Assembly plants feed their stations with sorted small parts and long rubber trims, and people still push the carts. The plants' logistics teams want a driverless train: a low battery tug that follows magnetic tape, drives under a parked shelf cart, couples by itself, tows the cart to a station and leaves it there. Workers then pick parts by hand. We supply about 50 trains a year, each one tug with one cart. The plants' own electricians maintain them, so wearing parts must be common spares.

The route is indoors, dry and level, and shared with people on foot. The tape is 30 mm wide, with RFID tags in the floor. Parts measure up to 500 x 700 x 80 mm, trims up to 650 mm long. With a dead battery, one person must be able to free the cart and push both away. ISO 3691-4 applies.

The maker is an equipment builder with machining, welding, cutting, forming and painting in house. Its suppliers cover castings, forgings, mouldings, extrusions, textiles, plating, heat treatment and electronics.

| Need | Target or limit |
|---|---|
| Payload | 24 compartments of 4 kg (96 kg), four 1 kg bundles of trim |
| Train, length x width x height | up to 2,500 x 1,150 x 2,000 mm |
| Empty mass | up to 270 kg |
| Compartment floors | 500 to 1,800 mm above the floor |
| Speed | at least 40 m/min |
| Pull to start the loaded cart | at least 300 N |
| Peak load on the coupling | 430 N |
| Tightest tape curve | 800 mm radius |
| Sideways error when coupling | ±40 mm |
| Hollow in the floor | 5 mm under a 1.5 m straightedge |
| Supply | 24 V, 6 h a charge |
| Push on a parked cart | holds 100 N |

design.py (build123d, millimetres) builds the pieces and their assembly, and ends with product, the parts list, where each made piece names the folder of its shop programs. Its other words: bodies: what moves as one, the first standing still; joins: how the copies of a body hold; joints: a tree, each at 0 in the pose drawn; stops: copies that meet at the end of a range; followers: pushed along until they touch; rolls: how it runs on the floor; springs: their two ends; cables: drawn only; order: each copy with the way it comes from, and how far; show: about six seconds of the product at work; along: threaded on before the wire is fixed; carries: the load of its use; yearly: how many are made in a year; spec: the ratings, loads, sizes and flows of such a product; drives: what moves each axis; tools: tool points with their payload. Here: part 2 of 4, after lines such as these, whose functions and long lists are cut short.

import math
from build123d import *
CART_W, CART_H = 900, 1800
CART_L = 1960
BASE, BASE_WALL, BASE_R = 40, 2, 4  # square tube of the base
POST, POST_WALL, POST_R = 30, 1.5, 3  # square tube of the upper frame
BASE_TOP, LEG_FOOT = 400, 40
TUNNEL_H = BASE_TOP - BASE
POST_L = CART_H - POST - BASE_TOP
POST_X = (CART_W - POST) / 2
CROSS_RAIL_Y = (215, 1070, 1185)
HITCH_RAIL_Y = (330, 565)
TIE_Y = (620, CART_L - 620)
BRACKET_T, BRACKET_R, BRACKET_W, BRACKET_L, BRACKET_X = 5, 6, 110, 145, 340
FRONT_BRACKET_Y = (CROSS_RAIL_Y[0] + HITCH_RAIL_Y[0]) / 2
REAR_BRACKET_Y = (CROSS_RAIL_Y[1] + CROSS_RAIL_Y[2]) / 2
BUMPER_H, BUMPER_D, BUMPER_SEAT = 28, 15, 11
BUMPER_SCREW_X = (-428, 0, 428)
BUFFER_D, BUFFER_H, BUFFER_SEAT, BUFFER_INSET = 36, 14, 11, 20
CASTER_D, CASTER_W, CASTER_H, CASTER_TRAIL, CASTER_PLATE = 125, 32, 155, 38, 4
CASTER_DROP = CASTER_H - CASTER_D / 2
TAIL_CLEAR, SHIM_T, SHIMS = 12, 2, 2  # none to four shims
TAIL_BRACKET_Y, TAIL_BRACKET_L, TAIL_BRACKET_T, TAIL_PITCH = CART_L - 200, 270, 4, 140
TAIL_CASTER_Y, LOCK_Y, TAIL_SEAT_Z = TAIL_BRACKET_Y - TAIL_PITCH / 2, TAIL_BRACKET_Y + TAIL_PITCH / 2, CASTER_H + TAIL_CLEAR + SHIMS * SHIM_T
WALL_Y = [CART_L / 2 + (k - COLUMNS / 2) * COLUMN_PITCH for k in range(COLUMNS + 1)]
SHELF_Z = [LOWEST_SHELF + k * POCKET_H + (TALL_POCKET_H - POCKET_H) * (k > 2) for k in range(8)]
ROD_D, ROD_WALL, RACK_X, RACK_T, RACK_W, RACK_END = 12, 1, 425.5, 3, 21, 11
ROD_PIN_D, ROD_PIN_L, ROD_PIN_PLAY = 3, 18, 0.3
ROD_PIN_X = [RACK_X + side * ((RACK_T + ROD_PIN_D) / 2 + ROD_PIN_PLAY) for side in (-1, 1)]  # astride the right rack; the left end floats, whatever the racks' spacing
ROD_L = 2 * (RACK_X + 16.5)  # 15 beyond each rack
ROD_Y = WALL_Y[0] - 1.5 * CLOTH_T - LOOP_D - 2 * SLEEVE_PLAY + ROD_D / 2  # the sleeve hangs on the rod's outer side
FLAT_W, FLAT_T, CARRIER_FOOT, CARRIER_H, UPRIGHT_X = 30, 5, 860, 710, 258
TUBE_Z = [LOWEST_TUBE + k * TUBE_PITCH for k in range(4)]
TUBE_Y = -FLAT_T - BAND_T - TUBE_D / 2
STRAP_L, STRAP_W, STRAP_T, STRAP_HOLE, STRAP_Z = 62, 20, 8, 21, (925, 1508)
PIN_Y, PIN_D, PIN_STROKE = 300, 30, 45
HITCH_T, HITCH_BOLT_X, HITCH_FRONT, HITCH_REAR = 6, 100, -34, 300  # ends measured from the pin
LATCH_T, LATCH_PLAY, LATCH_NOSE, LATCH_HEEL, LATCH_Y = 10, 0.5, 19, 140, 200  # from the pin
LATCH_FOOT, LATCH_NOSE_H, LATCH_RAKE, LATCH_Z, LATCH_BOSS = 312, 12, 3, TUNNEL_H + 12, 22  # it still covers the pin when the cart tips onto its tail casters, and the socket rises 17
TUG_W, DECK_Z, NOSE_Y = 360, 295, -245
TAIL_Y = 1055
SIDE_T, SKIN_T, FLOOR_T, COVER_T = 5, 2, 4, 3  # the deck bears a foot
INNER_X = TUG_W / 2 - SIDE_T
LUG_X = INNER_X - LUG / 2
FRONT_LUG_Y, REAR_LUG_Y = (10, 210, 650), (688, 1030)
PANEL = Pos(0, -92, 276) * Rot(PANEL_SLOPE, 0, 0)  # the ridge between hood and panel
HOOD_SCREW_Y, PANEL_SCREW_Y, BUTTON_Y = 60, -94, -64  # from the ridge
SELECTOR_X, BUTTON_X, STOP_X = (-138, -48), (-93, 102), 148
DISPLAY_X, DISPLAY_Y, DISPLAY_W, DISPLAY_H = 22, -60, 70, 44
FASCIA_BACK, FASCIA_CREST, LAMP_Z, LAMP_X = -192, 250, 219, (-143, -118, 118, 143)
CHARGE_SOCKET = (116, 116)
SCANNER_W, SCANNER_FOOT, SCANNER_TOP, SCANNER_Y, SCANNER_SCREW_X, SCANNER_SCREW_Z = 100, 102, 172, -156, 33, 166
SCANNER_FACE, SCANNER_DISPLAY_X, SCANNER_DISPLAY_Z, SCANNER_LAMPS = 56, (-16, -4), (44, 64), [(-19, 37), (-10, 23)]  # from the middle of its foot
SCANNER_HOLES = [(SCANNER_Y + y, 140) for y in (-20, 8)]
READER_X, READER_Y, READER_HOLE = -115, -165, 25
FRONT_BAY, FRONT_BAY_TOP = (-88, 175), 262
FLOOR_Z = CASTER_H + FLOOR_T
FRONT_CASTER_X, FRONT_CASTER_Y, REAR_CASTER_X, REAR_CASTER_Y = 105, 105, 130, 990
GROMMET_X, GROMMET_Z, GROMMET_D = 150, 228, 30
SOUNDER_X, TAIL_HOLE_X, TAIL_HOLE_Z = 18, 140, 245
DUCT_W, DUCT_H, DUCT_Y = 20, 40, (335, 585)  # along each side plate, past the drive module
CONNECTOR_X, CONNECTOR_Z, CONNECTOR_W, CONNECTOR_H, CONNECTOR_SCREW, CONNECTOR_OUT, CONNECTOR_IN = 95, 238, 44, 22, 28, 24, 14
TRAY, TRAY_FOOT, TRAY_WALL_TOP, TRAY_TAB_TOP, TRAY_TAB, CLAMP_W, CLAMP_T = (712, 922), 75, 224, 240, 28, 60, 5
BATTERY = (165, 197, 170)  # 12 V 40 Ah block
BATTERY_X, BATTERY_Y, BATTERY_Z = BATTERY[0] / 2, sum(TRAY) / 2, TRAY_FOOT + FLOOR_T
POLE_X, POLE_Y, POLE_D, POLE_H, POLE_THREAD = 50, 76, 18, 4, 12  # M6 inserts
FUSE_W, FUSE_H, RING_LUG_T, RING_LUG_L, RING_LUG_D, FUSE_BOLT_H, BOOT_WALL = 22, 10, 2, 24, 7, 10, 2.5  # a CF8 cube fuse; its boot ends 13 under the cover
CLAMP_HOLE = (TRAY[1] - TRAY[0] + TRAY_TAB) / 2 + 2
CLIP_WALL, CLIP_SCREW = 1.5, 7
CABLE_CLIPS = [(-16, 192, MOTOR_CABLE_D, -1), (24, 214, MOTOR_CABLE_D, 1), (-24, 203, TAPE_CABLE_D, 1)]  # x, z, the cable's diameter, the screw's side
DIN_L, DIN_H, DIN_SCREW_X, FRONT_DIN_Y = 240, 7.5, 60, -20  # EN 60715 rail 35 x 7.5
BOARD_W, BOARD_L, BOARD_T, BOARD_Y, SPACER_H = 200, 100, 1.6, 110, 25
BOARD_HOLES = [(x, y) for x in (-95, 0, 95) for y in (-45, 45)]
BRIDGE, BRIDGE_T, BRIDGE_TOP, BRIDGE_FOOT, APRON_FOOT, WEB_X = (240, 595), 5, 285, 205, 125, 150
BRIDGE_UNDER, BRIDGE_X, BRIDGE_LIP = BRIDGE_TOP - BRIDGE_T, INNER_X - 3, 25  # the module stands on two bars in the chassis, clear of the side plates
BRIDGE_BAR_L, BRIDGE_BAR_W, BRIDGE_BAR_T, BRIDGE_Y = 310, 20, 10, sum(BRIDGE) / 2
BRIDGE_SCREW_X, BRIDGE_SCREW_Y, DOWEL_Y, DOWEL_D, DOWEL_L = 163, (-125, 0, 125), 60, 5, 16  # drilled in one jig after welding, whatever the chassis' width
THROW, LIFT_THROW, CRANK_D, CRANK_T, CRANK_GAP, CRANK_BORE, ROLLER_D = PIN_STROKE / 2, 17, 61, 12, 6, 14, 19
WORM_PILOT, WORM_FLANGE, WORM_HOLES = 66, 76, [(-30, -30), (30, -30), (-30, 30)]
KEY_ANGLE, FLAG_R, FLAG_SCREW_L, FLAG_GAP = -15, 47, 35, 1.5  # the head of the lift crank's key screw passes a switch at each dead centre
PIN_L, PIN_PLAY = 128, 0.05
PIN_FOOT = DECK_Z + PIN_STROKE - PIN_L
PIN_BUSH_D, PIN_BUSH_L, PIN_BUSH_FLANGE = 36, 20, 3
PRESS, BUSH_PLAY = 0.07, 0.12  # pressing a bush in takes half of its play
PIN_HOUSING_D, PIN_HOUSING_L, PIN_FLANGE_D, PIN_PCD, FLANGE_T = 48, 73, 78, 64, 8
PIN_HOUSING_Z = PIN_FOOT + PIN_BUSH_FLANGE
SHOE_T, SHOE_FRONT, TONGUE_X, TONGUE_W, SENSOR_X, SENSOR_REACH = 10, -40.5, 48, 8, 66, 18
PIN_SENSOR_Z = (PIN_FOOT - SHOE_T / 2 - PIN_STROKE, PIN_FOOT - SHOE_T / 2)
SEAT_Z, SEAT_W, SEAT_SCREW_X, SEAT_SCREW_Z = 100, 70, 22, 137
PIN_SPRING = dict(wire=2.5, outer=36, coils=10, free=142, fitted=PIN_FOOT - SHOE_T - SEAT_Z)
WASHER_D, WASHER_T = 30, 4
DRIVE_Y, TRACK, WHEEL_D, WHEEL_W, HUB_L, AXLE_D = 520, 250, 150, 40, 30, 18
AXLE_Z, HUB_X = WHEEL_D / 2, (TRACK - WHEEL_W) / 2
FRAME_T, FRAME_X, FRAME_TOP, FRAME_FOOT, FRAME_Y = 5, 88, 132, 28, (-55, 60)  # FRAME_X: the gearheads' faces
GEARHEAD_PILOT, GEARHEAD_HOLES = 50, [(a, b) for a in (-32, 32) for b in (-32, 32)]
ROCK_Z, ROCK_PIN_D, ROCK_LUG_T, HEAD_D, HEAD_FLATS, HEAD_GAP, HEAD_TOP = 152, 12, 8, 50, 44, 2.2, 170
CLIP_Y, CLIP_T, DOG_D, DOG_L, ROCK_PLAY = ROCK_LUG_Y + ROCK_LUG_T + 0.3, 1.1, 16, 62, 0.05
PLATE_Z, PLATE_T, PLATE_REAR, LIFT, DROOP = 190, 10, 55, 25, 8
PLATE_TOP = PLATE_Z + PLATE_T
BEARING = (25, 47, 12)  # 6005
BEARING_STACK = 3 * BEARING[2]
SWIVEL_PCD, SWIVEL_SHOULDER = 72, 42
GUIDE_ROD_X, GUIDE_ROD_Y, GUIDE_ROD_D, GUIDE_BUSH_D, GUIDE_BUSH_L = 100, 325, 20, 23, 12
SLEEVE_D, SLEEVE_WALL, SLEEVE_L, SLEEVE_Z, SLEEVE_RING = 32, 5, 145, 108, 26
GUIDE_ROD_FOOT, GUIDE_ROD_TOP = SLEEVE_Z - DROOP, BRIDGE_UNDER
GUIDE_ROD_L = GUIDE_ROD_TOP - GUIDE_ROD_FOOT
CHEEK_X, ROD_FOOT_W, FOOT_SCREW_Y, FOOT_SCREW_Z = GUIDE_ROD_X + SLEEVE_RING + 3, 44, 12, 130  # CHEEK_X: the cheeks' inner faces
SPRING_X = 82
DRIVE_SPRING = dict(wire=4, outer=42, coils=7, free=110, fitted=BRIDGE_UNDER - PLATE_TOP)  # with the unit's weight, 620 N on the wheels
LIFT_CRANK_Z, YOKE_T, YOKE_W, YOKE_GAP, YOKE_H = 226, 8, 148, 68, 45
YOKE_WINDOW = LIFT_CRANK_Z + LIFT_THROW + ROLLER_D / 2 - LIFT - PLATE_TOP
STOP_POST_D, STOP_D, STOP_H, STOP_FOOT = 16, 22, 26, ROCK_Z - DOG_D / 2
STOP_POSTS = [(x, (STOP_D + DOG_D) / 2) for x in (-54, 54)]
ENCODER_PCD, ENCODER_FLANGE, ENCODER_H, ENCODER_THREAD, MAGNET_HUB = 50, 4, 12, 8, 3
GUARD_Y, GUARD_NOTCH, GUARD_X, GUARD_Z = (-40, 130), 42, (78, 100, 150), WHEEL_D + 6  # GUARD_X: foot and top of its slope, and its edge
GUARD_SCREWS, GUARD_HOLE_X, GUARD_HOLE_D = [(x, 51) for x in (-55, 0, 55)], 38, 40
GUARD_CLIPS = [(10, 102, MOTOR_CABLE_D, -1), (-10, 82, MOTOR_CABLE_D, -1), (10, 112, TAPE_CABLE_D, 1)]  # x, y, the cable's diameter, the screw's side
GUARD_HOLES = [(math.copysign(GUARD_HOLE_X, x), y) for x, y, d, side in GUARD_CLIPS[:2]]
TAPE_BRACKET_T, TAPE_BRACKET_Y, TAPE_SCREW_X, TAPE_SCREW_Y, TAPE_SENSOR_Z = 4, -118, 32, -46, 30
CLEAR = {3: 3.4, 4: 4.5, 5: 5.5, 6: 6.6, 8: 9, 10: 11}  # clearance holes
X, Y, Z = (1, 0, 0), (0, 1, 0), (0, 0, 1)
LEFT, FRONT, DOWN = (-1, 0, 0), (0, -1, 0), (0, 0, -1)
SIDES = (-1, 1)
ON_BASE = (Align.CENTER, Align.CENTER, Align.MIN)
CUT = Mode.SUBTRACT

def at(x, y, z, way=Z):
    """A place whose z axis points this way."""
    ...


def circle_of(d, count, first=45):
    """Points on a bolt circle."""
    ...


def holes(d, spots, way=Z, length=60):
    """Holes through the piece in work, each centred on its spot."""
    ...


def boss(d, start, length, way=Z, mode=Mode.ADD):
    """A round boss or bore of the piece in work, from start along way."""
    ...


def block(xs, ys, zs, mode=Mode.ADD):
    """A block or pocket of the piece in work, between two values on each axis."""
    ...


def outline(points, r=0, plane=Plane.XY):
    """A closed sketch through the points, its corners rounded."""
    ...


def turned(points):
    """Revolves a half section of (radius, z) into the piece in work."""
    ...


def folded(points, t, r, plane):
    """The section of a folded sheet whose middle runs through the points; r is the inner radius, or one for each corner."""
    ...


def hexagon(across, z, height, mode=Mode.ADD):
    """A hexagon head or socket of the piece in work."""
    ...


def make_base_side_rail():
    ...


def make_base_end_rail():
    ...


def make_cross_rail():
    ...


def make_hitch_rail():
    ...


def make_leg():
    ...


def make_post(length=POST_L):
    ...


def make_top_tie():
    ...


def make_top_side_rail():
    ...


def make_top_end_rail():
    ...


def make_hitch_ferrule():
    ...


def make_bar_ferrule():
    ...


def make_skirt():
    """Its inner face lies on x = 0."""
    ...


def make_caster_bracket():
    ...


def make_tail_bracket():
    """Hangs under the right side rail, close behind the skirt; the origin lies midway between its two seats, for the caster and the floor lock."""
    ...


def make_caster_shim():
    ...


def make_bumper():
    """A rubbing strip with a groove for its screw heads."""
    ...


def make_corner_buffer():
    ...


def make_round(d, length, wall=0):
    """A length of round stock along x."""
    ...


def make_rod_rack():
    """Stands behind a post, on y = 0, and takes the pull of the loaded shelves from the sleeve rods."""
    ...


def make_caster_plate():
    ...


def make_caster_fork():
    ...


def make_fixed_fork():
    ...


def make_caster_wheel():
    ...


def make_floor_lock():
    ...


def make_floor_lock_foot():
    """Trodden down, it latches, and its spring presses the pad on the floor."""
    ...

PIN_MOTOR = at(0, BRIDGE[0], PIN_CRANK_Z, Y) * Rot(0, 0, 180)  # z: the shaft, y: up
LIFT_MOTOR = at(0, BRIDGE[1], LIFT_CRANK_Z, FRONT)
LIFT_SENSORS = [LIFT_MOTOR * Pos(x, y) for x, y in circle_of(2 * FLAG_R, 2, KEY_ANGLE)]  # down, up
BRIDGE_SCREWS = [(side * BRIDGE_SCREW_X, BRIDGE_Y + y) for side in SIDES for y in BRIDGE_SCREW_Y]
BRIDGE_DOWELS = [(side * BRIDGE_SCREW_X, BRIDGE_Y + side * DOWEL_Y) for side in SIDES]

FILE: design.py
def make_drive_bridge():
    front, rear, mid = BRIDGE[0] + BRIDGE_T / 2, BRIDGE[1] - BRIDGE_T / 2, BRIDGE_TOP - BRIDGE_T / 2
    with BuildPart() as bridge:
        extrude(folded([(front, BRIDGE_FOOT), (front, mid), (rear, mid), (rear, BRIDGE_FOOT)], BRIDGE_T, BRIDGE_T, Plane.YZ), BRIDGE_X, both=True)
        web = (BRIDGE[0], BRIDGE[0] + BRIDGE_T)
        block((-WEB_X, WEB_X), web, (APRON_FOOT, BRIDGE_FOOT))
        block((-WORM_FLANGE / 2 - 4, WORM_FLANGE / 2 + 4), (BRIDGE[1] - BRIDGE_T, BRIDGE[1]), (LIFT_CRANK_Z - WORM_FLANGE / 2 - 2, BRIDGE_FOOT))
        for side in SIDES:  # open corners: the module lifts out past the harness
            block((side * WEB_X, side * TUG_W), BRIDGE, (BRIDGE_FOOT, BRIDGE_UNDER - BRIDGE_LIP), CUT)
        block((TONGUE_X - TONGUE_W / 2 - 0.5, TONGUE_X + TONGUE_W / 2 + 0.5), web, (APRON_FOOT, PIN_FOOT + 3), CUT)  # guides the shoe
        for motor in (PIN_MOTOR, LIFT_MOTOR):
            holes(WORM_PILOT + 0.3, [motor.position], Y, 20)
            holes(5, [(motor * Pos(x, y)).position for x, y in WORM_HOLES], Y, 20)
        holes(8, [(SENSOR_X, front, z) for z in PIN_SENSOR_Z] + [tuple(place.position) for place in LIFT_SENSORS], Y, 12)
        holes(5, [(side * SEAT_SCREW_X, front, SEAT_SCREW_Z) for side in SIDES], Y, 10)
        holes(CLEAR[6], [(x, y, mid) for x, y in BRIDGE_SCREWS], length=10)
        holes(DOWEL_D + 0.5, [(x, y, mid) for x, y in BRIDGE_DOWELS], length=10)
        holes(PIN_HOUSING_D + 0.3, [(0, PIN_Y, mid)], length=10)
        holes(CLEAR[6], [(x, PIN_Y + y, mid) for x, y in circle_of(PIN_PCD, 4)], length=10)
        holes(CLEAR[10], [(side * GUIDE_ROD_X, GUIDE_ROD_Y, mid) for side in SIDES], length=10)
        holes(CLEAR[8], [(side * SPRING_X, DRIVE_Y, mid) for side in SIDES], length=10)
        with BuildSketch(Plane.XY.offset(BRIDGE_UNDER)):  # the encoder rises into it, and a hand reaches its screws
            with Locations((0, DRIVE_Y - 35)):
                RectangleRounded(90, 150, 20)
        extrude(amount=BRIDGE_T, mode=CUT)
    return bridge.part


def make_bridge_bar():
    """A ledge for the drive module, welded to the side plate by its -y edge, from below and at its ends."""
    row = INNER_X - BRIDGE_BAR_W / 2 - BRIDGE_SCREW_X
    with BuildPart() as bar:
        Box(BRIDGE_BAR_L, BRIDGE_BAR_W, BRIDGE_BAR_T, align=ON_BASE)
        holes(6, [(x, row) for x in BRIDGE_SCREW_Y])
        holes(DOWEL_D, [(DOWEL_Y, row)])
    return bar.part


def make_bridge_cheek():
    """Welded into the corner of the bridge's top and apron; it carries a guide rod's foot."""
    front, rear, low = BRIDGE[0] + BRIDGE_T, GUIDE_ROD_Y + ROD_FOOT_W / 2 + 5, FOOT_SCREW_Z - 15
    shape = [(front, APRON_FOOT), (front + 40, low), (rear, low), (rear, low + 40), (rear + 45, BRIDGE_UNDER), (front + 8, BRIDGE_UNDER), (front, BRIDGE_UNDER - 8)]
    with BuildPart() as cheek:
        extrude(outline(shape, plane=Plane.YZ), BRIDGE_T / 2, both=True)
        holes(CLEAR[6], [(0, GUIDE_ROD_Y + side * FOOT_SCREW_Y, FOOT_SCREW_Z) for side in SIDES], X)
    return cheek.part


def make_rod_foot():
    """Holds a guide rod's lower end, and is the stop for droop. It floats on its screws, which are tightened with the slide run down onto it; the rod's upper screw is tightened with the slide run up."""
    leg, screw = CHEEK_X - GUIDE_ROD_X - BRIDGE_T / 2, FOOT_SCREW_Z - GUIDE_ROD_FOOT
    with BuildPart() as foot:
        extrude(folded([(leg, screw + 12), (leg, -BRIDGE_T / 2), (-SLEEVE_D / 2, -BRIDGE_T / 2)], BRIDGE_T, BRIDGE_T, Plane.XZ), ROD_FOOT_W / 2, both=True)
        holes(CLEAR[8], [(0, 0)], length=12)
        holes(6, [(leg, side * FOOT_SCREW_Y, screw) for side in SIDES], X, 10)
    return foot.part


CRANK_KEY_W, CRANK_KEY_TOP, CRANK_KEYWAY = 5, 9, 9.3  # DIN 6885 key on a 14 shaft


def make_crank():
    """The key and its screw lie on +x; the pin's roller and the lift's stand opposite each other."""
    with BuildPart() as crank:
        boss(CRANK_D, (0, 0, 0), CRANK_T)
        holes(CRANK_BORE, [(0, 0)])
        block((0, CRANK_KEYWAY), (-CRANK_KEY_W / 2, CRANK_KEY_W / 2), (0, CRANK_T), CUT)
        holes(8, [circle_of(2 * throw, 1, 90 - KEY_ANGLE)[0] for throw in (THROW, -LIFT_THROW)])
        boss(5, (CRANK_KEYWAY, 0, CRANK_T / 2), CRANK_D, X, CUT)
    return crank.part


PIN_THREAD, PIVOT_THREAD, ROD_THREAD, TAP_ROOM = 14, 16, 18, 5  # depths of the blind threads, and of the drilling beyond


def blind_thread(depth, z, way, d=8):
    """A thread on the axis of the piece in work."""
    boss(d, (0, 0, z), depth, way, CUT)
    boss({8: 6.8, 10: 8.5}[d], (0, 0, z), depth + TAP_ROOM, way, CUT)


def make_tow_pin():
    r = (PIN_D - PIN_PLAY) / 2
    with BuildPart() as pin:
        turned([(0, 0), (r - 1, 0), (r, 1), (r, PIN_L - 4), (r - 4, PIN_L), (0, PIN_L)])
        blind_thread(PIN_THREAD, 0, Z)
    return pin.part


PIN_FLANGE_Z = BRIDGE_UNDER - PIN_HOUSING_Z - FLANGE_T


def make_pin_housing():
    r, bore, flange, low, high = PIN_HOUSING_D / 2, PIN_BUSH_D / 2, PIN_FLANGE_D / 2, PIN_FLANGE_Z, PIN_FLANGE_Z + FLANGE_T
    with BuildPart() as housing:
        turned([(bore + 0.5, 0), (r - 0.5, 0), (r, 0.5), (r, low), (flange, low), (flange, high), (r, high), (r, PIN_HOUSING_L - 1), (r - 1, PIN_HOUSING_L),
                (bore + 0.5, PIN_HOUSING_L), (bore, PIN_HOUSING_L - 0.5), (bore, 0.5)])
        holes(6, [(x, y, low) for x, y in circle_of(PIN_PCD, 4)])
    return housing.part


def make_pin_bush():
    """z = 0 is the shoulder of its flange."""
    bore, r, flange = (PIN_D - PIN_PLAY + BUSH_PLAY) / 2, (PIN_BUSH_D + PRESS) / 2, PIN_BUSH_D / 2 + 4
    with BuildPart() as bush:
        turned([(bore + 0.5, -PIN_BUSH_FLANGE), (flange, -PIN_BUSH_FLANGE), (flange, 0), (r, 0), (r, PIN_BUSH_L - 1), (r - 0.5, PIN_BUSH_L),
                (bore + 0.5, PIN_BUSH_L), (bore, PIN_BUSH_L - 0.5), (bore, 0.5 - PIN_BUSH_FLANGE)])
    return bush.part


def make_pin_shoe():
    """The roller presses on its front edge, the switches see it, and its tongue keeps the pin from turning."""
    left, right, tip, half = TONGUE_X - TONGUE_W / 2, TONGUE_X + TONGUE_W / 2, BRIDGE[0] - PIN_Y + 0.5, THROW + 8
    shape = [(-half, SHOE_FRONT), (left, SHOE_FRONT), (left, tip), (right, tip), (right, SHOE_FRONT), (SENSOR_X + 8, SHOE_FRONT), (SENSOR_X + 8, SHOE_FRONT + 15), (20, 22), (-20, 22), (-half, 0)]
    with BuildPart() as shoe:
        extrude(outline(shape, 1.5), SHOE_T, dir=Z)
        holes(CLEAR[8], [(0, 0)])
    return shoe.part


def make_spring_seat():
    """z = 0 is the face that the spring stands on."""
    leg, screw = BRIDGE[0] - PIN_Y - FLOOR_T / 2, SEAT_SCREW_Z - SEAT_Z
    with BuildPart() as seat:
        extrude(folded([(leg, screw + 11), (leg, -FLOOR_T / 2), (22, -FLOOR_T / 2)], FLOOR_T, FLOOR_T, Plane.YZ), SEAT_W / 2, both=True)
        holes(CLEAR[5], [(side * SEAT_SCREW_X, leg, screw) for side in SIDES], Y, 10)
        holes(CLEAR[8], [(0, 0)], length=10)
    return seat.part


def make_ring(outer, bore, height, edge=0):
    """A turned ring on z = 0, its outer edges broken."""
    with BuildPart() as ring:
        boss(outer, (0, 0, 0), height)
        if edge:
            chamfer(ring.edges().filter_by(GeomType.CIRCLE), edge)
        holes(bore, [(0, 0, 0)], length=2 * height)
    return ring.part


def make_end_washer():
    return make_ring(WASHER_D, CLEAR[8], WASHER_T)


def make_spring(sizes):
    return make_ring(sizes["outer"], sizes["outer"] - 2 * sizes["wire"], sizes["fitted"])


def make_pin_spring():
    return make_spring(PIN_SPRING)


def make_drive_spring():
    return make_spring(DRIVE_SPRING)


# ---------------------------------------------------------------- Drive unit
def make_drive_frame():
    """The origin lies on the floor under the swivel."""
    web, mid = FRAME_X + FRAME_T / 2, FRAME_TOP - FRAME_T / 2
    with BuildPart() as frame:
        extrude(folded([(-web, FRAME_FOOT), (-web, mid), (web, mid), (web, FRAME_FOOT)], FRAME_T, FRAME_T, Plane.XZ.offset(-FRAME_Y[0])), FRAME_Y[1] - FRAME_Y[0], dir=Y)
        holes(GEARHEAD_PILOT + 0.3, [(0, 0, AXLE_Z)], X, TRACK)
        block((-TRACK, TRACK), (-13, 13), (0, AXLE_Z), CUT)  # lets the shafts in from below
        holes(CLEAR[6], [(0, y, AXLE_Z + z) for y, z in GEARHEAD_HOLES], X, TRACK)
        holes(5, [(side * TAPE_SCREW_X, TAPE_SCREW_Y, mid) for side in SIDES] + [(x, y, mid) for x, y in GUARD_SCREWS], length=10)
    return frame.part


def make_wheel_guard():
    """Turns with the drive frame and covers both tyres; the cables' slack loops lie on it."""
    (foot, top, edge), low, high = GUARD_X, FRAME_TOP + SKIN_T / 2, GUARD_Z + SKIN_T / 2
    half, wing = [(foot, low), (top, high), (edge, high)], top + 4
    with BuildPart() as guard:
        extrude(folded([(-x, z) for x, z in half[::-1]] + half, SKIN_T, SKIN_T, Plane.XZ.offset(-GUARD_Y[0])), GUARD_Y[1] - GUARD_Y[0], dir=Y)
        block((-wing, wing), (GUARD_Y[0], GUARD_NOTCH), (0, DECK_Z), CUT)
        for side in SIDES:  # the corners stay inside the swivel's circle
            extrude(outline([(side * wing, GUARD_Y[1]), (side * edge, GUARD_Y[1]), (side * edge, WHEEL_D / 2)]), DECK_Z, dir=Z, mode=CUT)
        holes(CLEAR[5], [(x, y, low) for x, y in GUARD_SCREWS], length=10)
        holes(GUARD_HOLE_D, [(x, y, low) for x, y in GUARD_HOLES], length=10)
        holes(4, [(x, y + side * (d / 2 + CLIP_SCREW), low) for x, y, d, side in GUARD_CLIPS], length=10)
    return guard.part


def make_rocker_lug():
    foot = FRAME_TOP - ROCK_Z
    with BuildPart() as lug:
        with BuildSketch(Plane.XZ):
            Polygon((-18, foot), (18, foot), (14, 14), (-14, 14), align=None)
            fillet(vertices().group_by(Axis.Y)[-1], 10)
            Circle(ROCK_PIN_D / 2, mode=CUT)
        extrude(amount=ROCK_LUG_T / 2, both=True)
    return lug.part


HEAD_FOOT, PIVOT_TOP = FRAME_TOP + HEAD_GAP - ROCK_Z, PLATE_TOP + BEARING_STACK - 0.3 - ROCK_Z
PIVOT_NECK_D = 30


def make_pivot():
    """The origin is where the rocker pin crosses it."""
    head, seat, journal, top, shoulder = HEAD_D / 2, PIVOT_NECK_D / 2, BEARING[0] / 2, HEAD_TOP - ROCK_Z, PLATE_TOP - ROCK_Z
    with BuildPart() as pivot:
        turned([(0, HEAD_FOOT), (head, HEAD_FOOT), (head, top), (seat, top), (seat, shoulder - 0.5), (seat - 0.5, shoulder), (journal, shoulder),
                (journal, PIVOT_TOP - 1), (journal - 1, PIVOT_TOP), (0, PIVOT_TOP)])
        for side in SIDES:
            block((-head, head), (side * HEAD_FLATS / 2, side * HEAD_D), (HEAD_FOOT, top), CUT)
        holes(ROCK_PIN_D, [(0, 0, 0)], Y)
        blind_thread(PIVOT_THREAD, PIVOT_TOP, DOWN)
    return pivot.part


ROCK_PIN_TAIL, CLIP_GROOVE, GROOVE_W = CLIP_Y + 6, 9, 1.15  # groove to DIN 6799
GROOVE_Z = CLIP_Y + CLIP_T / 2


def make_rocker_pin():
    """Its head is the dog that meets the swivel's stops."""
    r, dog = (ROCK_PIN_D - ROCK_PLAY) / 2, DOG_D / 2
    with BuildPart() as pin:
        turned([(0, -ROCK_PIN_TAIL), (r - 1, -ROCK_PIN_TAIL), (r, 1 - ROCK_PIN_TAIL), (r, CLIP_Y), (dog, CLIP_Y), (dog, DOG_L - 1), (dog - 1, DOG_L), (0, DOG_L)])
        add(Pos(0, 0, -GROOVE_Z - GROOVE_W / 2) * make_ring(2 * ROCK_PIN_D, CLIP_GROOVE, GROOVE_W), mode=CUT)
    return pin.part


def make_stop_post():
    return make_round(STOP_POST_D, PLATE_TOP - STOP_FOOT)


def make_lift_plate():
    """Its fork reaches forward to the sleeves, on both sides of the tow pin."""
    arm, rod, inner, outer = SPRING_X + 28, GUIDE_ROD_Y - DRIVE_Y, GUIDE_ROD_X - SLEEVE_RING, GUIDE_ROD_X + SLEEVE_RING
    fork = [(30, rod + 70), (inner, rod + SLEEVE_RING), (inner, rod - SLEEVE_RING), (outer, rod - SLEEVE_RING), (outer, rod + SLEEVE_RING)]
    edge = [*fork, (arm, -28), (arm, 28), (YOKE_W / 2, PLATE_REAR), (YOKE_GAP / 2, PLATE_REAR), (YOKE_GAP / 2, PLATE_REAR - 12)]
    with BuildPart() as plate:
        extrude(outline(edge + [(-x, y) for x, y in edge[::-1]], 2), PLATE_T, dir=Z)
        holes(SWIVEL_SHOULDER, [(0, 0)])
        holes(6, circle_of(SWIVEL_PCD, 4))
        holes(STOP_POST_D + 0.3, STOP_POSTS)
        holes(SLEEVE_D + 0.3, [(side * GUIDE_ROD_X, rod) for side in SIDES])
        holes(8, [(side * SPRING_X, 0) for side in SIDES])
    return plate.part


def make_lift_yoke():
    edge = [(YOKE_GAP / 2, YOKE_WINDOW), (YOKE_GAP / 2, 0), (YOKE_W / 2 - 2, 0), (YOKE_W / 2 - 2, YOKE_H)]
    with BuildPart() as yoke:
        extrude(outline(edge + [(-x, z) for x, z in edge[::-1]], plane=Plane.XZ), YOKE_T / 2, both=True)
        fillet(yoke.edges().filter_by(Axis.Y).filter_by_position(Axis.Z, 1, YOKE_H), 4)
    return yoke.part


SWIVEL_H = BEARING_STACK + 15


def make_swivel_housing():
    bore, lip, r, flange = BEARING[1] / 2, SWIVEL_SHOULDER / 2, BEARING[1] / 2 + 5.5, SWIVEL_PCD / 2 + 7
    with BuildPart() as housing:
        turned([(bore + 0.5, 0), (flange, 0), (flange, FLANGE_T), (r, FLANGE_T), (r, SWIVEL_H - 1), (r - 1, SWIVEL_H), (lip, SWIVEL_H), (lip, BEARING_STACK), (bore, BEARING_STACK), (bore, 0.5)])
        holes(CLEAR[6], circle_of(SWIVEL_PCD, 4))
        for x, y in circle_of(ENCODER_PCD, 2, 0):
            boss(4, (x, y, SWIVEL_H), ENCODER_THREAD, DOWN, CUT)
            boss(3.3, (x, y, SWIVEL_H), ENCODER_THREAD + 3, DOWN, CUT)
    return housing.part


def make_inner_spacer():
    return make_ring(BEARING[0] + 5, BEARING[0] + 0.2, BEARING[2], 0.3)


def make_outer_spacer():
    return make_ring(BEARING[1] - 0.2, SWIVEL_SHOULDER, BEARING[2], 0.3)


def make_guide_rod():
    with BuildPart() as rod:
        boss(GUIDE_ROD_D, (0, 0, 0), GUIDE_ROD_L)
        chamfer(rod.edges().filter_by(GeomType.CIRCLE), 0.5)
        blind_thread(ROD_THREAD, 0, Z)
        blind_thread(ROD_THREAD, GUIDE_ROD_L, DOWN, 10)
    return rod.part


def make_guide_sleeve():
    """Welded through the lift plate; it holds a bush at each end."""
    bore, r = GUIDE_BUSH_D / 2, SLEEVE_D / 2
    with BuildPart() as sleeve:
        turned([(bore + 0.5, 0), (r - 0.5, 0), (r, 0.5), (r, SLEEVE_L - 0.5), (r - 0.5, SLEEVE_L), (bore + 0.5, SLEEVE_L), (bore, SLEEVE_L - 0.5), (bore, 0.5)])
    return sleeve.part


def make_guide_bush():
    return make_ring(GUIDE_BUSH_D + PRESS, GUIDE_ROD_D + BUSH_PLAY, GUIDE_BUSH_L, 0.4)


def make_tape_bracket():
    """Stainless, so that it leaves the tape's field alone. The origin lies on the floor under the swivel."""
    mid = FRAME_TOP + TAPE_BRACKET_T / 2
    with BuildPart() as bracket:
        extrude(folded([(TAPE_SCREW_Y + 9, mid), (TAPE_BRACKET_Y, mid), (TAPE_BRACKET_Y, TAPE_SENSOR_Z)], TAPE_BRACKET_T, 5, Plane.YZ), TAPE_SCREW_X + 12, both=True)
        holes(CLEAR[5], [(side * TAPE_SCREW_X, TAPE_SCREW_Y, mid) for side in SIDES], length=10)
        holes(CLEAR[5], [(side * TAPE_SCREW_X, TAPE_BRACKET_Y, TAPE_SENSOR_Z + 12) for side in SIDES], Y, 10)
    return bracket.part


def make_control_board():
    with BuildPart() as board:
        Box(BOARD_W, BOARD_L, BOARD_T, align=ON_BASE)
        holes(3.2, BOARD_HOLES)
    return board.part


# ---------------------------------------------------------------- Bought drives
SHAFT_SHOULDER = HUB_X - FRAME_X
SHAFT_END, STUD_L = SHAFT_SHOULDER + HUB_L - 0.3, 16


def make_gearmotor():
    """Right-angle gearhead, 100 W brushless motor and brake. z = 0 is the mounting face, the motor points to +y."""
    with BuildPart() as case:
        extrude(outline([(-45, -45), (45, -45), (45, 55), (-45, 55)], 8), 80, dir=DOWN)
        boss(GEARHEAD_PILOT, (0, 0, 0), 3)
        extrude(outline([(-39, -79), (39, -79), (39, -1), (-39, -1)], 10, Plane.XZ.offset(-55)), 12, dir=Y)
        boss(74, (0, 67, -40), 53, Y)
        boss(64, (0, 120, -40), 32, Y)
        boss(14, (0, 152, -40), 8, Y)
        boss(6, (0, 136, -10), 24)  # the brake's release lever, reached from the side under the chassis; drawn in one with the case
        boss(12, (0, 136, 12), 12)
        boss(AXLE_D + 0.1, (0, 0, 3), 63, DOWN, CUT)
        for x, y in GEARHEAD_HOLES:
            boss(6, (x, y, 0), 14, DOWN, CUT)
    return case.part

def make_gearmotor_shaft():
    with BuildPart() as shaft:
        boss(AXLE_D, (0, 0, -59.9), 59.9 + SHAFT_END)
        boss(24, (0, 0, 3.1), SHAFT_SHOULDER - 3.1)
        block((-3, 3), (0, 11.5), (SHAFT_SHOULDER + 2, SHAFT_END - 2))  # DIN 6885 key 6 x 6
        boss(8, (0, 0, SHAFT_END), STUD_L)
    return shaft.part


def make_drive_wheel():
    r = WHEEL_D / 2
    with BuildPart() as wheel:
        turned([(AXLE_D / 2, 0), (20, 0), (22, 12), (r - 20, 12), (r - 17, 0), (r, 0), (r, WHEEL_W), (r - 17, WHEEL_W), (r - 20, 20), (22, 20), (20, HUB_L), (AXLE_D / 2, HUB_L)])
        fillet(wheel.edges().filter_by(GeomType.CIRCLE).group_by(Edge.radius)[-1], 4)
        block((-3, 3), (0, 11.8), (0, HUB_L), CUT)
    return wheel.part


WORM_END = (126, 16, -25)  # the motor's end cap


def make_worm_gearmotor():
    """z = 0 is the mounting face."""
    with BuildPart() as case:
        with BuildSketch():
            RectangleRounded(WORM_FLANGE, WORM_FLANGE, 6)
            with Locations(*WORM_HOLES):
                Circle(CLEAR[5] / 2, mode=CUT)
        extrude(amount=-5)
        boss(WORM_PILOT, (0, 0, 0), 4)
        boss(60, (0, 0, -5), 38, DOWN)
        boss(22, (-20, *WORM_END[1:]), 62, X)
        boss(44, WORM_END, 85, LEFT)
        boss(CRANK_BORE + 0.1, (0, 0, 4), 34, DOWN, CUT)
    return case.part


def make_worm_shaft():
    with BuildPart() as shaft:
        boss(CRANK_BORE, (0, 0, -29.9), 29.9 + CRANK_GAP + CRANK_T)
        boss(20, (0, 0, 4.1), CRANK_GAP - 4.1)
        block((0, CRANK_KEY_TOP), (-CRANK_KEY_W / 2, CRANK_KEY_W / 2), (CRANK_GAP + 1, CRANK_GAP + CRANK_T - 1))
    return shaft.part


def make_roller_stud():
    with BuildPart() as stud:
        turned([(0, -CRANK_T), (4, -CRANK_T), (4, 0), (7.5, 0), (7.5, 0.7), (6, 0.7), (6, 11.7), (7.5, 11.7), (7.5, 13), (0, 13)])
        hexagon(4, 9, 4, CUT)
    return stud.part


def make_roller():
    with BuildPart() as roller:
        turned([(6.03, 0.8), (ROLLER_D / 2, 0.8), (ROLLER_D / 2, 11.6), (6.03, 11.6)])
    return roller.part


def make_inner_ring():
    return make_ring(32, BEARING[0], BEARING[2])


def make_outer_ring():
    return make_ring(BEARING[1], 32.1, BEARING[2], 0.3)


def make_stop_buffer():
    return make_ring(STOP_D, STOP_POST_D - 0.6, STOP_H)


def make_encoder():
    """Closes the swivel housing, and reads the magnet on the pivot without touching it."""
    with BuildPart() as encoder:
        boss(ENCODER_PCD + 8, (0, 0, 0), ENCODER_FLANGE)
        boss(38, (0, 0, 0), ENCODER_H)
        boss(SWIVEL_SHOULDER - 0.2, (0, 0, 0), 1.5, DOWN)
        boss(7, (0, 0, 8), 27, FRONT)
        holes(CLEAR[4], circle_of(ENCODER_PCD, 2, 0))
    return encoder.part


def make_encoder_magnet():
    with BuildPart() as magnet:
        turned([(CLEAR[8] / 2, 0), (WASHER_D / 2, 0), (WASHER_D / 2, 8), (9, 8), (9, MAGNET_HUB), (CLEAR[8] / 2, MAGNET_HUB)])
    return magnet.part


# ---------------------------------------------------------------- Bought electrics
def make_tape_sensor():
    """y = 0 is its mounting face."""
    with BuildPart() as sensor:
        block((-82, 82), (-30, 0), (0, 25))
        chamfer(sensor.edges().filter_by(Axis.X), 2)
        boss(10, (60, -15, 25), 8)
        for side in SIDES:
            boss(5, (side * TAPE_SCREW_X, 0, 12), 14, FRONT, CUT)
    return sensor.part


def make_tag_reader():
    with BuildPart() as reader:
        extrude(outline([(-40, -40), (40, -40), (40, 40), (-40, 40)], 8), 36, dir=DOWN)
        boss(9, (0, 0, 0), 8)
        for side in SIDES:
            boss(5, (side * READER_HOLE, 0, 0), 12, DOWN, CUT)
    return reader.part


SENSOR_L = 40


def make_proximity_switch():
    with BuildPart() as switch:
        boss(8, (0, 0, 0), SENSOR_L, DOWN)
    return switch.part


def make_scanner():
    half = SCANNER_W / 2
    with BuildPart() as scanner:
        extrude(outline([(-half, 52), (-half, -30), (22 - half, -SCANNER_FACE), (half - 22, -SCANNER_FACE), (half, -30), (half, 52)], 8), SCANNER_TOP - SCANNER_FOOT, dir=Z)
        boss(10, (38, 44, SCANNER_TOP - SCANNER_FOOT), 3)
        block(SCANNER_DISPLAY_X, (-SCANNER_FACE, 1 - SCANNER_FACE), SCANNER_DISPLAY_Z, CUT)
        for x, z in SCANNER_LAMPS:
            boss(6, (x, -SCANNER_FACE, z), 1, FRONT)
        for side in SIDES:
            for y, z in SCANNER_HOLES:
                boss(5, (side * half, y - SCANNER_Y, z - SCANNER_FOOT), 10, (-side, 0, 0), CUT)
    return scanner.part


def make_scanner_head():
    with BuildPart() as head:
        turned([(0, 0), (28, 0), (35, 26), (35, 32), (0, 32)])
    return head.part


def make_battery():
    w, l, h = BATTERY
    with BuildPart() as battery:
        Box(w, l, h, align=ON_BASE)
        chamfer(battery.edges(), 3)
        for end in SIDES:
            boss(POLE_D, (POLE_X, end * POLE_Y, h), POLE_H)
            boss(6, (POLE_X, end * POLE_Y, h + POLE_H), POLE_THREAD, DOWN, CUT)
        extrude(folded([(-62, h - 2), (-48, h + 14), (48, h + 14), (62, h - 2)], 2, 8, Plane.YZ), 10, both=True)  # carrying strap
    return battery.part


def make_pole_fuse():
    with BuildPart() as fuse:
        Box(FUSE_W, FUSE_W, FUSE_H, align=ON_BASE)
        holes(CLEAR[6], [(0, 0)])
    return fuse.part


def make_fuse_bolt():
    """Its insulated collar keeps it from bridging the fuse."""
    with BuildPart() as bolt:
        boss(14, (0, 0, 0), 4)
        hexagon(10, 4, FUSE_BOLT_H - 4)
        shank(6, 20)
    return bolt.part


def make_ring_lug():
    """Its cable leaves along +y."""
    with BuildPart() as lug:
        boss(14, (0, 0, 0), RING_LUG_T)
        block((-3, 3), (0, 14), (0, RING_LUG_T))
        boss(RING_LUG_D, (0, RING_LUG_L, RING_LUG_D / 2 + 0.2), 12, FRONT)
        holes(6.4, [(0, 0)])
    return lug.part


def boot_snout(foot, mode=Mode.ADD):
    """The hood over a ring lug's barrel, or the room in it; z = 0 is the lug's seat."""
    half, top = (size + (BOOT_WALL if mode == Mode.ADD else 0) for size in (RING_LUG_D / 2 + 0.2, RING_LUG_D + 0.4))
    block((-half, half), (0, RING_LUG_L + 2), (foot, top), mode)


def make_pole_boot():
    """Grips a minus pole, and covers its lug and bolt."""
    bore, room = POLE_D - 0.4, RING_LUG_D + 2
    with BuildPart() as boot:
        boss(bore + 2 * BOOT_WALL, (0, 0, -POLE_H), POLE_H + room + BOOT_WALL)
        fillet(boot.edges().sort_by(Axis.Z)[-1], 2)
        boot_snout(-POLE_H)
        boss(bore, (0, 0, -POLE_H), POLE_H + room, mode=CUT)
        boot_snout(-POLE_H, CUT)
    return boot.part


def make_fuse_boot():
    """Grips a fuse, and covers its lug and bolt."""
    bore, room = FUSE_W - 0.4, RING_LUG_T + FUSE_BOLT_H + 1
    with BuildPart() as boot:
        with Locations((0, 0, -FUSE_H)):
            Box(bore + 2 * BOOT_WALL, bore + 2 * BOOT_WALL, FUSE_H + room + BOOT_WALL, align=ON_BASE)
        fillet(boot.edges().filter_by(Axis.Z), 2)
        boot_snout(-FUSE_H)
        block((-bore / 2, bore / 2), (-bore / 2, bore / 2), (-FUSE_H, room), CUT)
        boot_snout(-FUSE_H, CUT)
    return boot.part


def make_cable_duct():
    """Its back lies on x = 0; cables are laid in between its lips."""
    w, h, t = DUCT_W, DUCT_H / 2, 1.5
    half = [(0, h), (-w, h), (-w, 8), (t - w, 8), (t - w, h - t), (-t, h - t)]
    with BuildPart() as duct:
        extrude(outline(half + [(x, -z) for x, z in half[::-1]], plane=Plane.XZ), (DUCT_Y[1] - DUCT_Y[0]) / 2, both=True)
    return duct.part


def make_module_connector():
    """The flange socket with the drive module's plug in it; y = 0 is the wall."""
    with BuildPart() as connector:
        block((-CONNECTOR_W / 2, CONNECTOR_W / 2), (-CONNECTOR_IN, CONNECTOR_OUT), (-CONNECTOR_H / 2, CONNECTOR_H / 2))
        block((-CONNECTOR_SCREW - 6, CONNECTOR_SCREW + 6), (0, 2), (-CONNECTOR_H / 2 - 4, CONNECTOR_H / 2 + 4))
        holes(CLEAR[4], [(side * CONNECTOR_SCREW, 0, 0) for side in SIDES], Y)
    return connector.part


def make_din_rail():
    hat = [(-17.5, 7), (-13, 7), (-13, 0.5), (13, 0.5), (13, 7), (17.5, 7)]
    with BuildPart() as rail:
        extrude(folded(hat, 1, 0.5, Plane.YZ), DIN_L / 2, both=True)
        holes(CLEAR[5], [(side * DIN_SCREW_X, 0) for side in SIDES])
    return rail.part


DEVICES = {"Breaker": (17.5, 80, 75), "Contactor": (45, 77, 86), "Motor driver": (30, 90, 100), "Safety controller": (67.5, 96, 95), "Stabiliser": (32, 125, 102), "Terminal block": (40, 60, 50)}
TERMINAL_DROP, TERMINAL_INSET = 22, 8  # terminals stand on the shoulders


def make_device(name):
    """A unit that clips on the rail; z = 0 is the rail's top."""
    w, l, h = DEVICES[name]
    half = [(17.6, 0), (17.6, -1.1), (16.9, -1.1), (17.6, -3), (21, -3), (21, 7), (l / 2, 7), (l / 2, h - TERMINAL_DROP), (l / 2 - 16, h - TERMINAL_DROP), (l / 2 - 16, h)]
    with BuildPart() as device:
        extrude(outline(half + [(-y, z) for y, z in half[::-1]], plane=Plane.YZ), w / 2, both=True)
        block((-w / 4, w / 4), (-8, 8), (h, h + 3))
    return device.part


def make_board_spacer():
    with BuildPart() as spacer:
        hexagon(5.5, 0, SPACER_H)
        boss(3, (0, 0, 0), FLOOR_T, DOWN)
        boss(3, (0, 0, SPACER_H), 8, DOWN, CUT)
    return spacer.part


def make_grommet(hole=GROMMET_D, wall=FLOOR_T, bore=22, lip=3):
    """z = 0 is the middle of the wall."""
    half = [(bore / 2, wall / 2 + lip), (hole / 2 + 1.2, wall / 2 + lip), (hole / 2 + 1.2, wall / 2), (hole / 2, wall / 2)]
    with BuildPart() as grommet:
        turned(half + [(r, -z) for r, z in half[::-1]])
    return grommet.part


def make_guard_grommet():
    return make_grommet(GUARD_HOLE_D, SKIN_T, GUARD_HOLE_D - 6, 1.2)


def make_pin_wiper():
    """Only its thin lip presses on the pin."""
    with BuildPart() as wiper:
        add(make_grommet(PIN_D + 8, COVER_T, PIN_D + 4, 1.2))
        turned([(PIN_D / 2 - 0.3, -1.2), (PIN_D / 2 + 2.5, -2.2), (PIN_D / 2 + 2.5, -1), (PIN_D / 2 - 0.3, -0.6)])
    return wiper.part


def make_cable_clip(d):
    """A P-clip on the wall z = 0; its cable runs along y, and its screw stands on +x."""
    with BuildPart() as clip:
        boss(d + 2 * CLIP_WALL, (0, -5, d / 2 + CLIP_WALL), 10, Y)
        block((0, d / 2 + CLIP_SCREW + 5), (-5, 5), (0, 2))
        holes(d, [(0, 0, d / 2 + CLIP_WALL)], Y)
        holes(CLEAR[4], [(d / 2 + CLIP_SCREW, 0)])
    return clip.part


BARREL_L, ISOLATOR_L = 40, 40


def barrel(d=22, length=BARREL_L):
    """The threaded body, with its contacts, that passes through a panel at z = 0."""
    boss(d, (0, 0, 0), length, DOWN)


def make_button_bezel():
    with BuildPart() as bezel:
        turned([(0, 0), (15, 0), (15, 7), (13.5, 9), (12, 9), (12, 5), (0, 5)])
        barrel()
    return bezel.part


def make_button_cap():
    with BuildPart() as cap:
        boss(23.6, (0, 0, 5), 6)
        fillet(cap.edges().sort_by(Axis.Z)[-1], 2)
    return cap.part


def make_selector():
    with BuildPart() as selector:
        turned([(0, 0), (15, 0), (15, 7), (13, 9), (12, 11), (0, 11)])
        extrude(outline([(-14, 9), (14, 9), (12, 22), (-12, 20)], 2, Plane.YZ), 3.5, both=True)
        barrel()
    return selector.part


def make_stop_collar():
    with BuildPart() as collar:
        turned([(0, 0), (24, 0), (24, 2), (15, 3), (14, 16), (0, 16)])
        barrel()
    return collar.part


def make_stop_mushroom():
    with BuildPart() as mushroom:
        turned([(0, 16), (11, 16), (18, 20), (18, 30), (0, 32)])
        fillet(mushroom.edges().filter_by(GeomType.CIRCLE).sort_by(Axis.Z)[-1], 4)
    return mushroom.part


def make_main_switch():
    """Passes through the tail from inside; z = 0 is the wall's outer face."""
    with BuildPart() as switch:
        extrude(outline([(-20, -20), (20, -20), (20, 20), (-20, 20)], 5, Plane.XY.offset(-FLOOR_T)), ISOLATOR_L, dir=DOWN)
        boss(22, (0, 0, -FLOOR_T), FLOOR_T + 10)
        boss(14, (0, 0, 10), 4)
        extrude(outline([(-7, 14), (7, 14), (10, 18), (10, 30), (-10, 30), (-10, 18)], 1.5, Plane.YZ), 3, both=True)
    return switch.part


DISPLAY_DEPTH = 22


def make_display():
    """Snaps into its cut-out; four keys lie under the window."""
    w, h = DISPLAY_W / 2, DISPLAY_H / 2
    with BuildPart() as display:
        extrude(outline([(-w - 4, -h - 4), (w + 4, -h - 4), (w + 4, h + 4), (-w - 4, h + 4)], 3), 8, dir=Z)
        block((0.2 - w, w - 0.2), (0.2 - h, h - 0.2), (-DISPLAY_DEPTH, 0))
        for side in SIDES:
            extrude(outline([(side * (w - 0.2), -SKIN_T), (side * (w + 0.6), -SKIN_T), (side * (w - 0.2), -9)], plane=Plane.XZ), 6, both=True)
        block((-33, 23), (-4, 21), (7, 8), CUT)
        for k in range(4):
            boss(9, (16 * k - 26, -15, 8), 1.5)
    return display.part


def make_display_window():
    with BuildPart() as window:
        block((-33, 23), (-4, 21), (7, 8.2))
    return window.part


def make_lamp():
    with BuildPart() as lamp:
        turned([(0, 0), (10.5, 0), (10.5, 2), (7, 5), (0, 6.5)])
        barrel(16, 28)
    return lamp.part


def make_socket():
    with BuildPart() as socket:
        turned([(0, 4), (6, 4), (6, 12), (9, 12), (9, 3), (11, 3), (11, 0), (0, 0)])
        barrel(16, 20)
    return socket.part


def make_sounder():
    with BuildPart() as sounder:
        boss(36, (0, 0, 0), 16)
        boss(6, (0, 0, 10), 6, mode=CUT)
        barrel(16, 14)
    return sounder.part


# ---------------------------------------------------------------- Standard fasteners
def shank(d, length):
    turned([(0, 0), (d / 2, 0), (d / 2, -length + 0.6), (d / 2 - 0.6, -length), (0, -length)])


def make_hex_bolt(d, length):  # ISO 4017
    across, height = {6: (10, 4), 8: (13, 5.3)}[d]
    with BuildPart() as bolt:
        hexagon(across, 0, height)
        shank(d, length)
    return bolt.part


def make_cap_screw(d, length):  # ISO 4762
    head, key = {4: (7, 3), 5: (8.5, 4), 6: (10, 5), 8: (13, 6)}[d]
    with BuildPart() as screw:
        boss(head, (0, 0, 0), d)
        hexagon(key, 0.45 * d, d, CUT)
        shank(d, length)
    return screw.part


def make_button_screw(d, length):  # ISO 7380
    head, key = {4: (7.6, 2.5), 5: (9.5, 3), 6: (10.5, 4), 8: (14, 5), 10: (17.5, 6)}[d]
    r, h = head / 2, 0.55 * d
    with BuildPart() as screw:
        turned([(0, 0), (r, 0), (r, 0.15 * h), (0.9 * r, 0.4 * h), (0.42 * r, h), (0, h)])
        hexagon(key, 0.4 * h, h, CUT)
        shank(d, length)
    return screw.part


def make_pan_screw(d, length, point=0.6):  # ISO 7045, and the tapping screw
    r, h = 0.94 * d, 0.82 * d
    with BuildPart() as screw:
        turned([(0, h), (0.62 * r, h), (r, 0.5 * h), (r, 0), (d / 2, 0), (d / 2, point - length), (max(d / 2 - point, 0.5), -length), (0, -length)])
        block((-r / 2, r / 2), (-0.4, 0.4), (h / 2, h), CUT)
        block((-0.4, 0.4), (-r / 2, r / 2), (h / 2, h), CUT)
    return screw.part


def make_set_screw(d, length):  # ISO 4026
    with BuildPart() as screw:
        shank(d, length)
        hexagon(d / 2, -d / 2, d, CUT)
    return screw.part


def make_dowel(d, length):  # ISO 2338
    with BuildPart() as dowel:
        boss(d, (0, 0, 0), length)
        chamfer(dowel.edges().filter_by(GeomType.CIRCLE), 0.8)
    return dowel.part


def make_nut(d, across, height, collar=0):
    with BuildPart() as nut:
        hexagon(across, 0, height)
        if collar:
            boss(0.9 * across, (0, 0, height), collar)
        holes(d, [(0, 0)])
    return nut.part


def make_lock_nut(d):  # ISO 7040
    return make_nut(d, *{5: (8, 4.7, 1.5), 8: (13, 6.8, 2.4)}[d])


def make_e_clip(outer, groove, t):  # DIN 6799
    with BuildPart() as clip:
        add(make_ring(outer, groove, t))
        block((0, outer), (-0.42 * groove, 0.42 * groove), (0, t), CUT)
    return clip.part


# ---------------------------------------------------------------- Places that several pieces share
ABOUT = Rot(0, 0, 180)
UPRIGHT = Rot(0, 90, 0)
OUT = {-1: LEFT, 1: X}
ENDS = ((0, FRONT), (CART_L, Y))
BASE_Z, TOP_Z = BASE_TOP - BASE / 2, CART_H - POST / 2
SWIVEL_CASTERS = [Pos(side * x, y, CASTER_H) for x, y in ((FRONT_CASTER_X, FRONT_CASTER_Y), (BRACKET_X, FRONT_BRACKET_Y)) for side in SIDES]  # the tug's, then the cart's
FIXED_CASTERS = [Pos(side * x, y, CASTER_H) for x, y in ((REAR_CASTER_X, REAR_CASTER_Y), (BRACKET_X, REAR_BRACKET_Y)) for side in SIDES]
TAIL_BRACKETS = [Pos(side * BRACKET_X, TAIL_BRACKET_Y, TAIL_SEAT_Z) * Rot(0, 0, 90 - 90 * side) for side in SIDES]
TAIL_CASTERS = [Pos(side * BRACKET_X, TAIL_CASTER_Y, CASTER_H + TAIL_CLEAR) for side in SIDES]
FLOOR_LOCK = Pos(BRACKET_X, LOCK_Y, TAIL_SEAT_Z)  # on the side where the pockets are picked
TRAILING = at(0, CASTER_TRAIL, -CASTER_DROP, X)
CASTER_AXLES = [place * TRAILING for place in SWIVEL_CASTERS] + [place * at(0, 0, -CASTER_DROP, X) for place in FIXED_CASTERS]
CASTER_SEATS = [(place, FLOOR_T) for place in SWIVEL_CASTERS[:2] + FIXED_CASTERS[:2]] + [(place, BRACKET_T) for place in SWIVEL_CASTERS[2:] + FIXED_CASTERS[2:]] + [(FLOOR_LOCK, TAIL_BRACKET_T)]
TAIL_SEATS = [(place, SHIMS * SHIM_T + TAIL_BRACKET_T) for place in TAIL_CASTERS]
LATCH = Pos(0, PIN_Y + LATCH_Y, LATCH_Z)
HITCH_BOLTS = [(side * HITCH_BOLT_X, y) for y in HITCH_RAIL_Y for side in SIDES]
BAR_BOLTS = [(side * POST_X, y) for y in WALL_Y for side in SIDES]
CLAMPS = [Pos(side * UPRIGHT_X, TUBE_Y, z) for z in TUBE_Z for side in SIDES]
STRAPS = [(side * POST_X, z) for z in STRAP_Z for side in SIDES]
BUFFERS = [at(side * CART_W / 2, y, TOP_Z, OUT[side]) for y in (BUFFER_INSET, CART_L - BUFFER_INSET) for side in SIDES]
DECK_LUGS = [Pos(side * LUG_X, y, DECK_Z - COVER_T) for y in FRONT_LUG_Y + REAR_LUG_Y for side in SIDES]
PANEL_LUGS = [PANEL * Pos(side * LUG_X, PANEL_SCREW_Y, -SKIN_T) for side in SIDES]
FASCIA_LUGS = [at(side * LUG_X, NOSE_Y + SKIN_T, LAMP_Z, FRONT) for side in SIDES]
CONTROLS = [PANEL * Pos(x, BUTTON_Y, 0) for x in (*SELECTOR_X, *BUTTON_X, STOP_X)]
LAMPS = [at(x, NOSE_Y, LAMP_Z, FRONT) for x in LAMP_X]
SOCKET = at(CHARGE_SOCKET[0], NOSE_Y, CHARGE_SOCKET[1], FRONT)
SOUNDER, MAIN_SWITCH = at(SOUNDER_X, FRONT_BAY[0], GROMMET_Z, FRONT), at(-TAIL_HOLE_X, TAIL_Y, TAIL_HOLE_Z, Y)
DRIVE = Pos(0, DRIVE_Y, 0)
GEARMOTORS = [at(side * FRAME_X, DRIVE_Y, AXLE_Z, OUT[side]) for side in SIDES]
WORM_SHAFTS = [motor * Rot(0, 0, KEY_ANGLE) for motor in (PIN_MOTOR, LIFT_MOTOR)]
CRANKS = [place * Pos(0, 0, CRANK_GAP) for place in WORM_SHAFTS]
ROLLERS = [motor * Pos(0, throw, CRANK_GAP + CRANK_T) for motor, throw in ((PIN_MOTOR, THROW), (LIFT_MOTOR, -LIFT_THROW))]
FLAG_REACH = CRANK_GAP + CRANK_T / 2 - 8.5 / 2 - FLAG_GAP  # up to the head of an M5 screw
PROXIMITY = [(at(SENSOR_X, BRIDGE[0], z, Y), SENSOR_REACH) for z in PIN_SENSOR_Z] + [(place, FLAG_REACH) for place in LIFT_SENSORS]
GUIDE_RODS = [Pos(side * GUIDE_ROD_X, GUIDE_ROD_Y, 0) * Rot(0, 0, 90 - 90 * side) for side in SIDES]
SPRINGS = [Pos(side * SPRING_X, DRIVE_Y, 0) for side in SIDES]
ENCODER = Pos(0, DRIVE_Y, PLATE_TOP + SWIVEL_H)
CONNECTOR = Pos(CONNECTOR_X, FRONT_BAY[1], CONNECTOR_Z)
BATTERIES = [Pos(-BATTERY_X, BATTERY_Y, BATTERY_Z) * ABOUT, Pos(BATTERY_X, BATTERY_Y, BATTERY_Z)]
PLUS_LUGS = [place * Pos(POLE_X, -POLE_Y, BATTERY[2] + POLE_H + FUSE_H) * ABOUT for place in BATTERIES]
MINUS_LUGS = [place * Pos(POLE_X, POLE_Y, BATTERY[2] + POLE_H) for place in BATTERIES]
ROD_PINS = [Pos(x, y, z - ROD_PIN_L / 2) for x in ROD_PIN_X for y in (ROD_Y, CART_L - ROD_Y) for z in SHELF_Z]
ROD_ENDS = [at(side * ROD_L / 2, y, z, OUT[side]) for side in SIDES for y in (ROD_Y, CART_L - ROD_Y) for z in SHELF_Z]
CLAMP_SCREWS = [Pos(0, BATTERY_Y + end * CLAMP_HOLE, 0) for end in SIDES]
CLIPS = [at(x, TRAY[0], z, FRONT) * Rot(0, 0, 90 * side) for x, z, d, side in CABLE_CLIPS]
LOOP_CLIPS = [DRIVE * Pos(x, y, FRAME_TOP + SKIN_T) * Rot(0, 0, 90 * side) for x, y, d, side in GUARD_CLIPS]
DIN_TOP = FLOOR_Z + DIN_H
BREAKER_X, CONTACTOR_X, DRIVER_X, SAFETY_X, STABILISER_X, TERMINAL_X, CRANK_BREAKER_X = (-101, -83, -65, -47), (-14, 32), (71, 103), 60, -20, -80, -50


def put(piece, places):
    return [place * piece for place in places]


def behind(place, t):
    """On the back of a wall t thick."""
    return place * at(0, 0, -t, DOWN)


if __name__ == "__main__":
    assembly = Compound(children=[
        *put(make_base_side_rail(), [Pos(side * (CART_W - BASE) / 2, CART_L / 2, BASE_Z) * Rot(0, 0, 90 * side) for side in SIDES]),  # Base side rail
        *put(make_base_end_rail(), [Pos(0, BASE / 2, BASE_Z), Pos(0, CART_L - BASE / 2, BASE_Z) * ABOUT]),  # Base end rail
        *put(make_cross_rail(), [Pos(0, y, BASE_Z) for y in CROSS_RAIL_Y]),  # Cross rail
        *put(make_hitch_rail(), [Pos(0, y, BASE_Z) for y in HITCH_RAIL_Y]),  # Hitch rail
        *put(make_leg(), [Pos(side * (CART_W - BASE) / 2, y, (TUNNEL_H + LEG_FOOT) / 2) * UPRIGHT for y in (BASE / 2, CART_L - BASE / 2) for side in SIDES]),  # Leg
        *put(make_post(), [Pos(side * POST_X, y, BASE_TOP + POST_L / 2) * UPRIGHT for y in (POST / 2, CART_L - POST / 2) for side in SIDES]),  # Post
        *put(make_top_side_rail(), [Pos(side * POST_X, CART_L / 2, TOP_Z) * Rot(0, 0, 90 * side) for side in SIDES]),  # Top side rail
        *put(make_top_end_rail(), [Pos(0, POST / 2, TOP_Z), Pos(0, CART_L - POST / 2, TOP_Z) * ABOUT]),  # Top end rail
        *put(make_top_tie(), [Pos(0, y, TOP_Z) for y in TIE_Y]),  # Top tie
        *put(make_hitch_ferrule(), [Pos(x, y, BASE_Z) * UPRIGHT for x, y in HITCH_BOLTS]),  # Hitch ferrule
        *put(make_bar_ferrule(), [Pos(x, y, TOP_Z) * UPRIGHT for x, y in BAR_BOLTS]),  # Bar ferrule
        *put(make_rod_rack(), [Pos(side * RACK_X, y, 0) * Rot(0, 0, turn) for y, turn in ((POST, 0), (CART_L - POST, 180)) for side in SIDES]),  # Rod rack
        *put(make_skirt(), [Pos(-CART_W / 2, CART_L / 2, LEG_FOOT) * ABOUT, Pos(CART_W / 2, CART_L / 2, LEG_FOOT)]),  # Skirt
        *put(make_caster_bracket(), SWIVEL_CASTERS[2:] + FIXED_CASTERS[2:]),  # Caster bracket
        *put(make_tail_bracket(), TAIL_BRACKETS),  # Tail bracket
        *put(make_bumper(), [Pos(0, 0, TOP_Z), Pos(0, CART_L, TOP_Z) * ABOUT]),  # Bumper
        *put(make_corner_buffer(), BUFFERS),  # Corner buffer
        *put(make_pan_screw(4.8, 19, 3.8), [at(x, y, TOP_Z, way) * Pos(0, 0, BUMPER_SEAT) for y, way in ENDS for x in BUMPER_SCREW_X] + [place * Pos(0, 0, BUFFER_SEAT) for place in BUFFERS]),  # Bumper screw
        *put(make_caster_plate(), SWIVEL_CASTERS + TAIL_CASTERS),  # Caster plate
        *put(make_caster_fork(), SWIVEL_CASTERS + TAIL_CASTERS),  # Caster fork
        *put(make_caster_wheel(), CASTER_AXLES[:4] + [place * TRAILING for place in TAIL_CASTERS]),  # Caster wheel
        *put(make_caster_shim(), [place * Pos(0, 0, (k + 1) * SHIM_T) for k in range(SHIMS) for place in TAIL_CASTERS]),  # Caster shim
        FLOOR_LOCK * make_floor_lock(),  # Floor lock-1
        FLOOR_LOCK * make_floor_lock_foot(),  # Floor lock foot-1
        *put(make_fixed_fork(), FIXED_CASTERS),  # Fixed fork
        *put(make_caster_wheel(), CASTER_AXLES[4:]),  # Fixed wheel
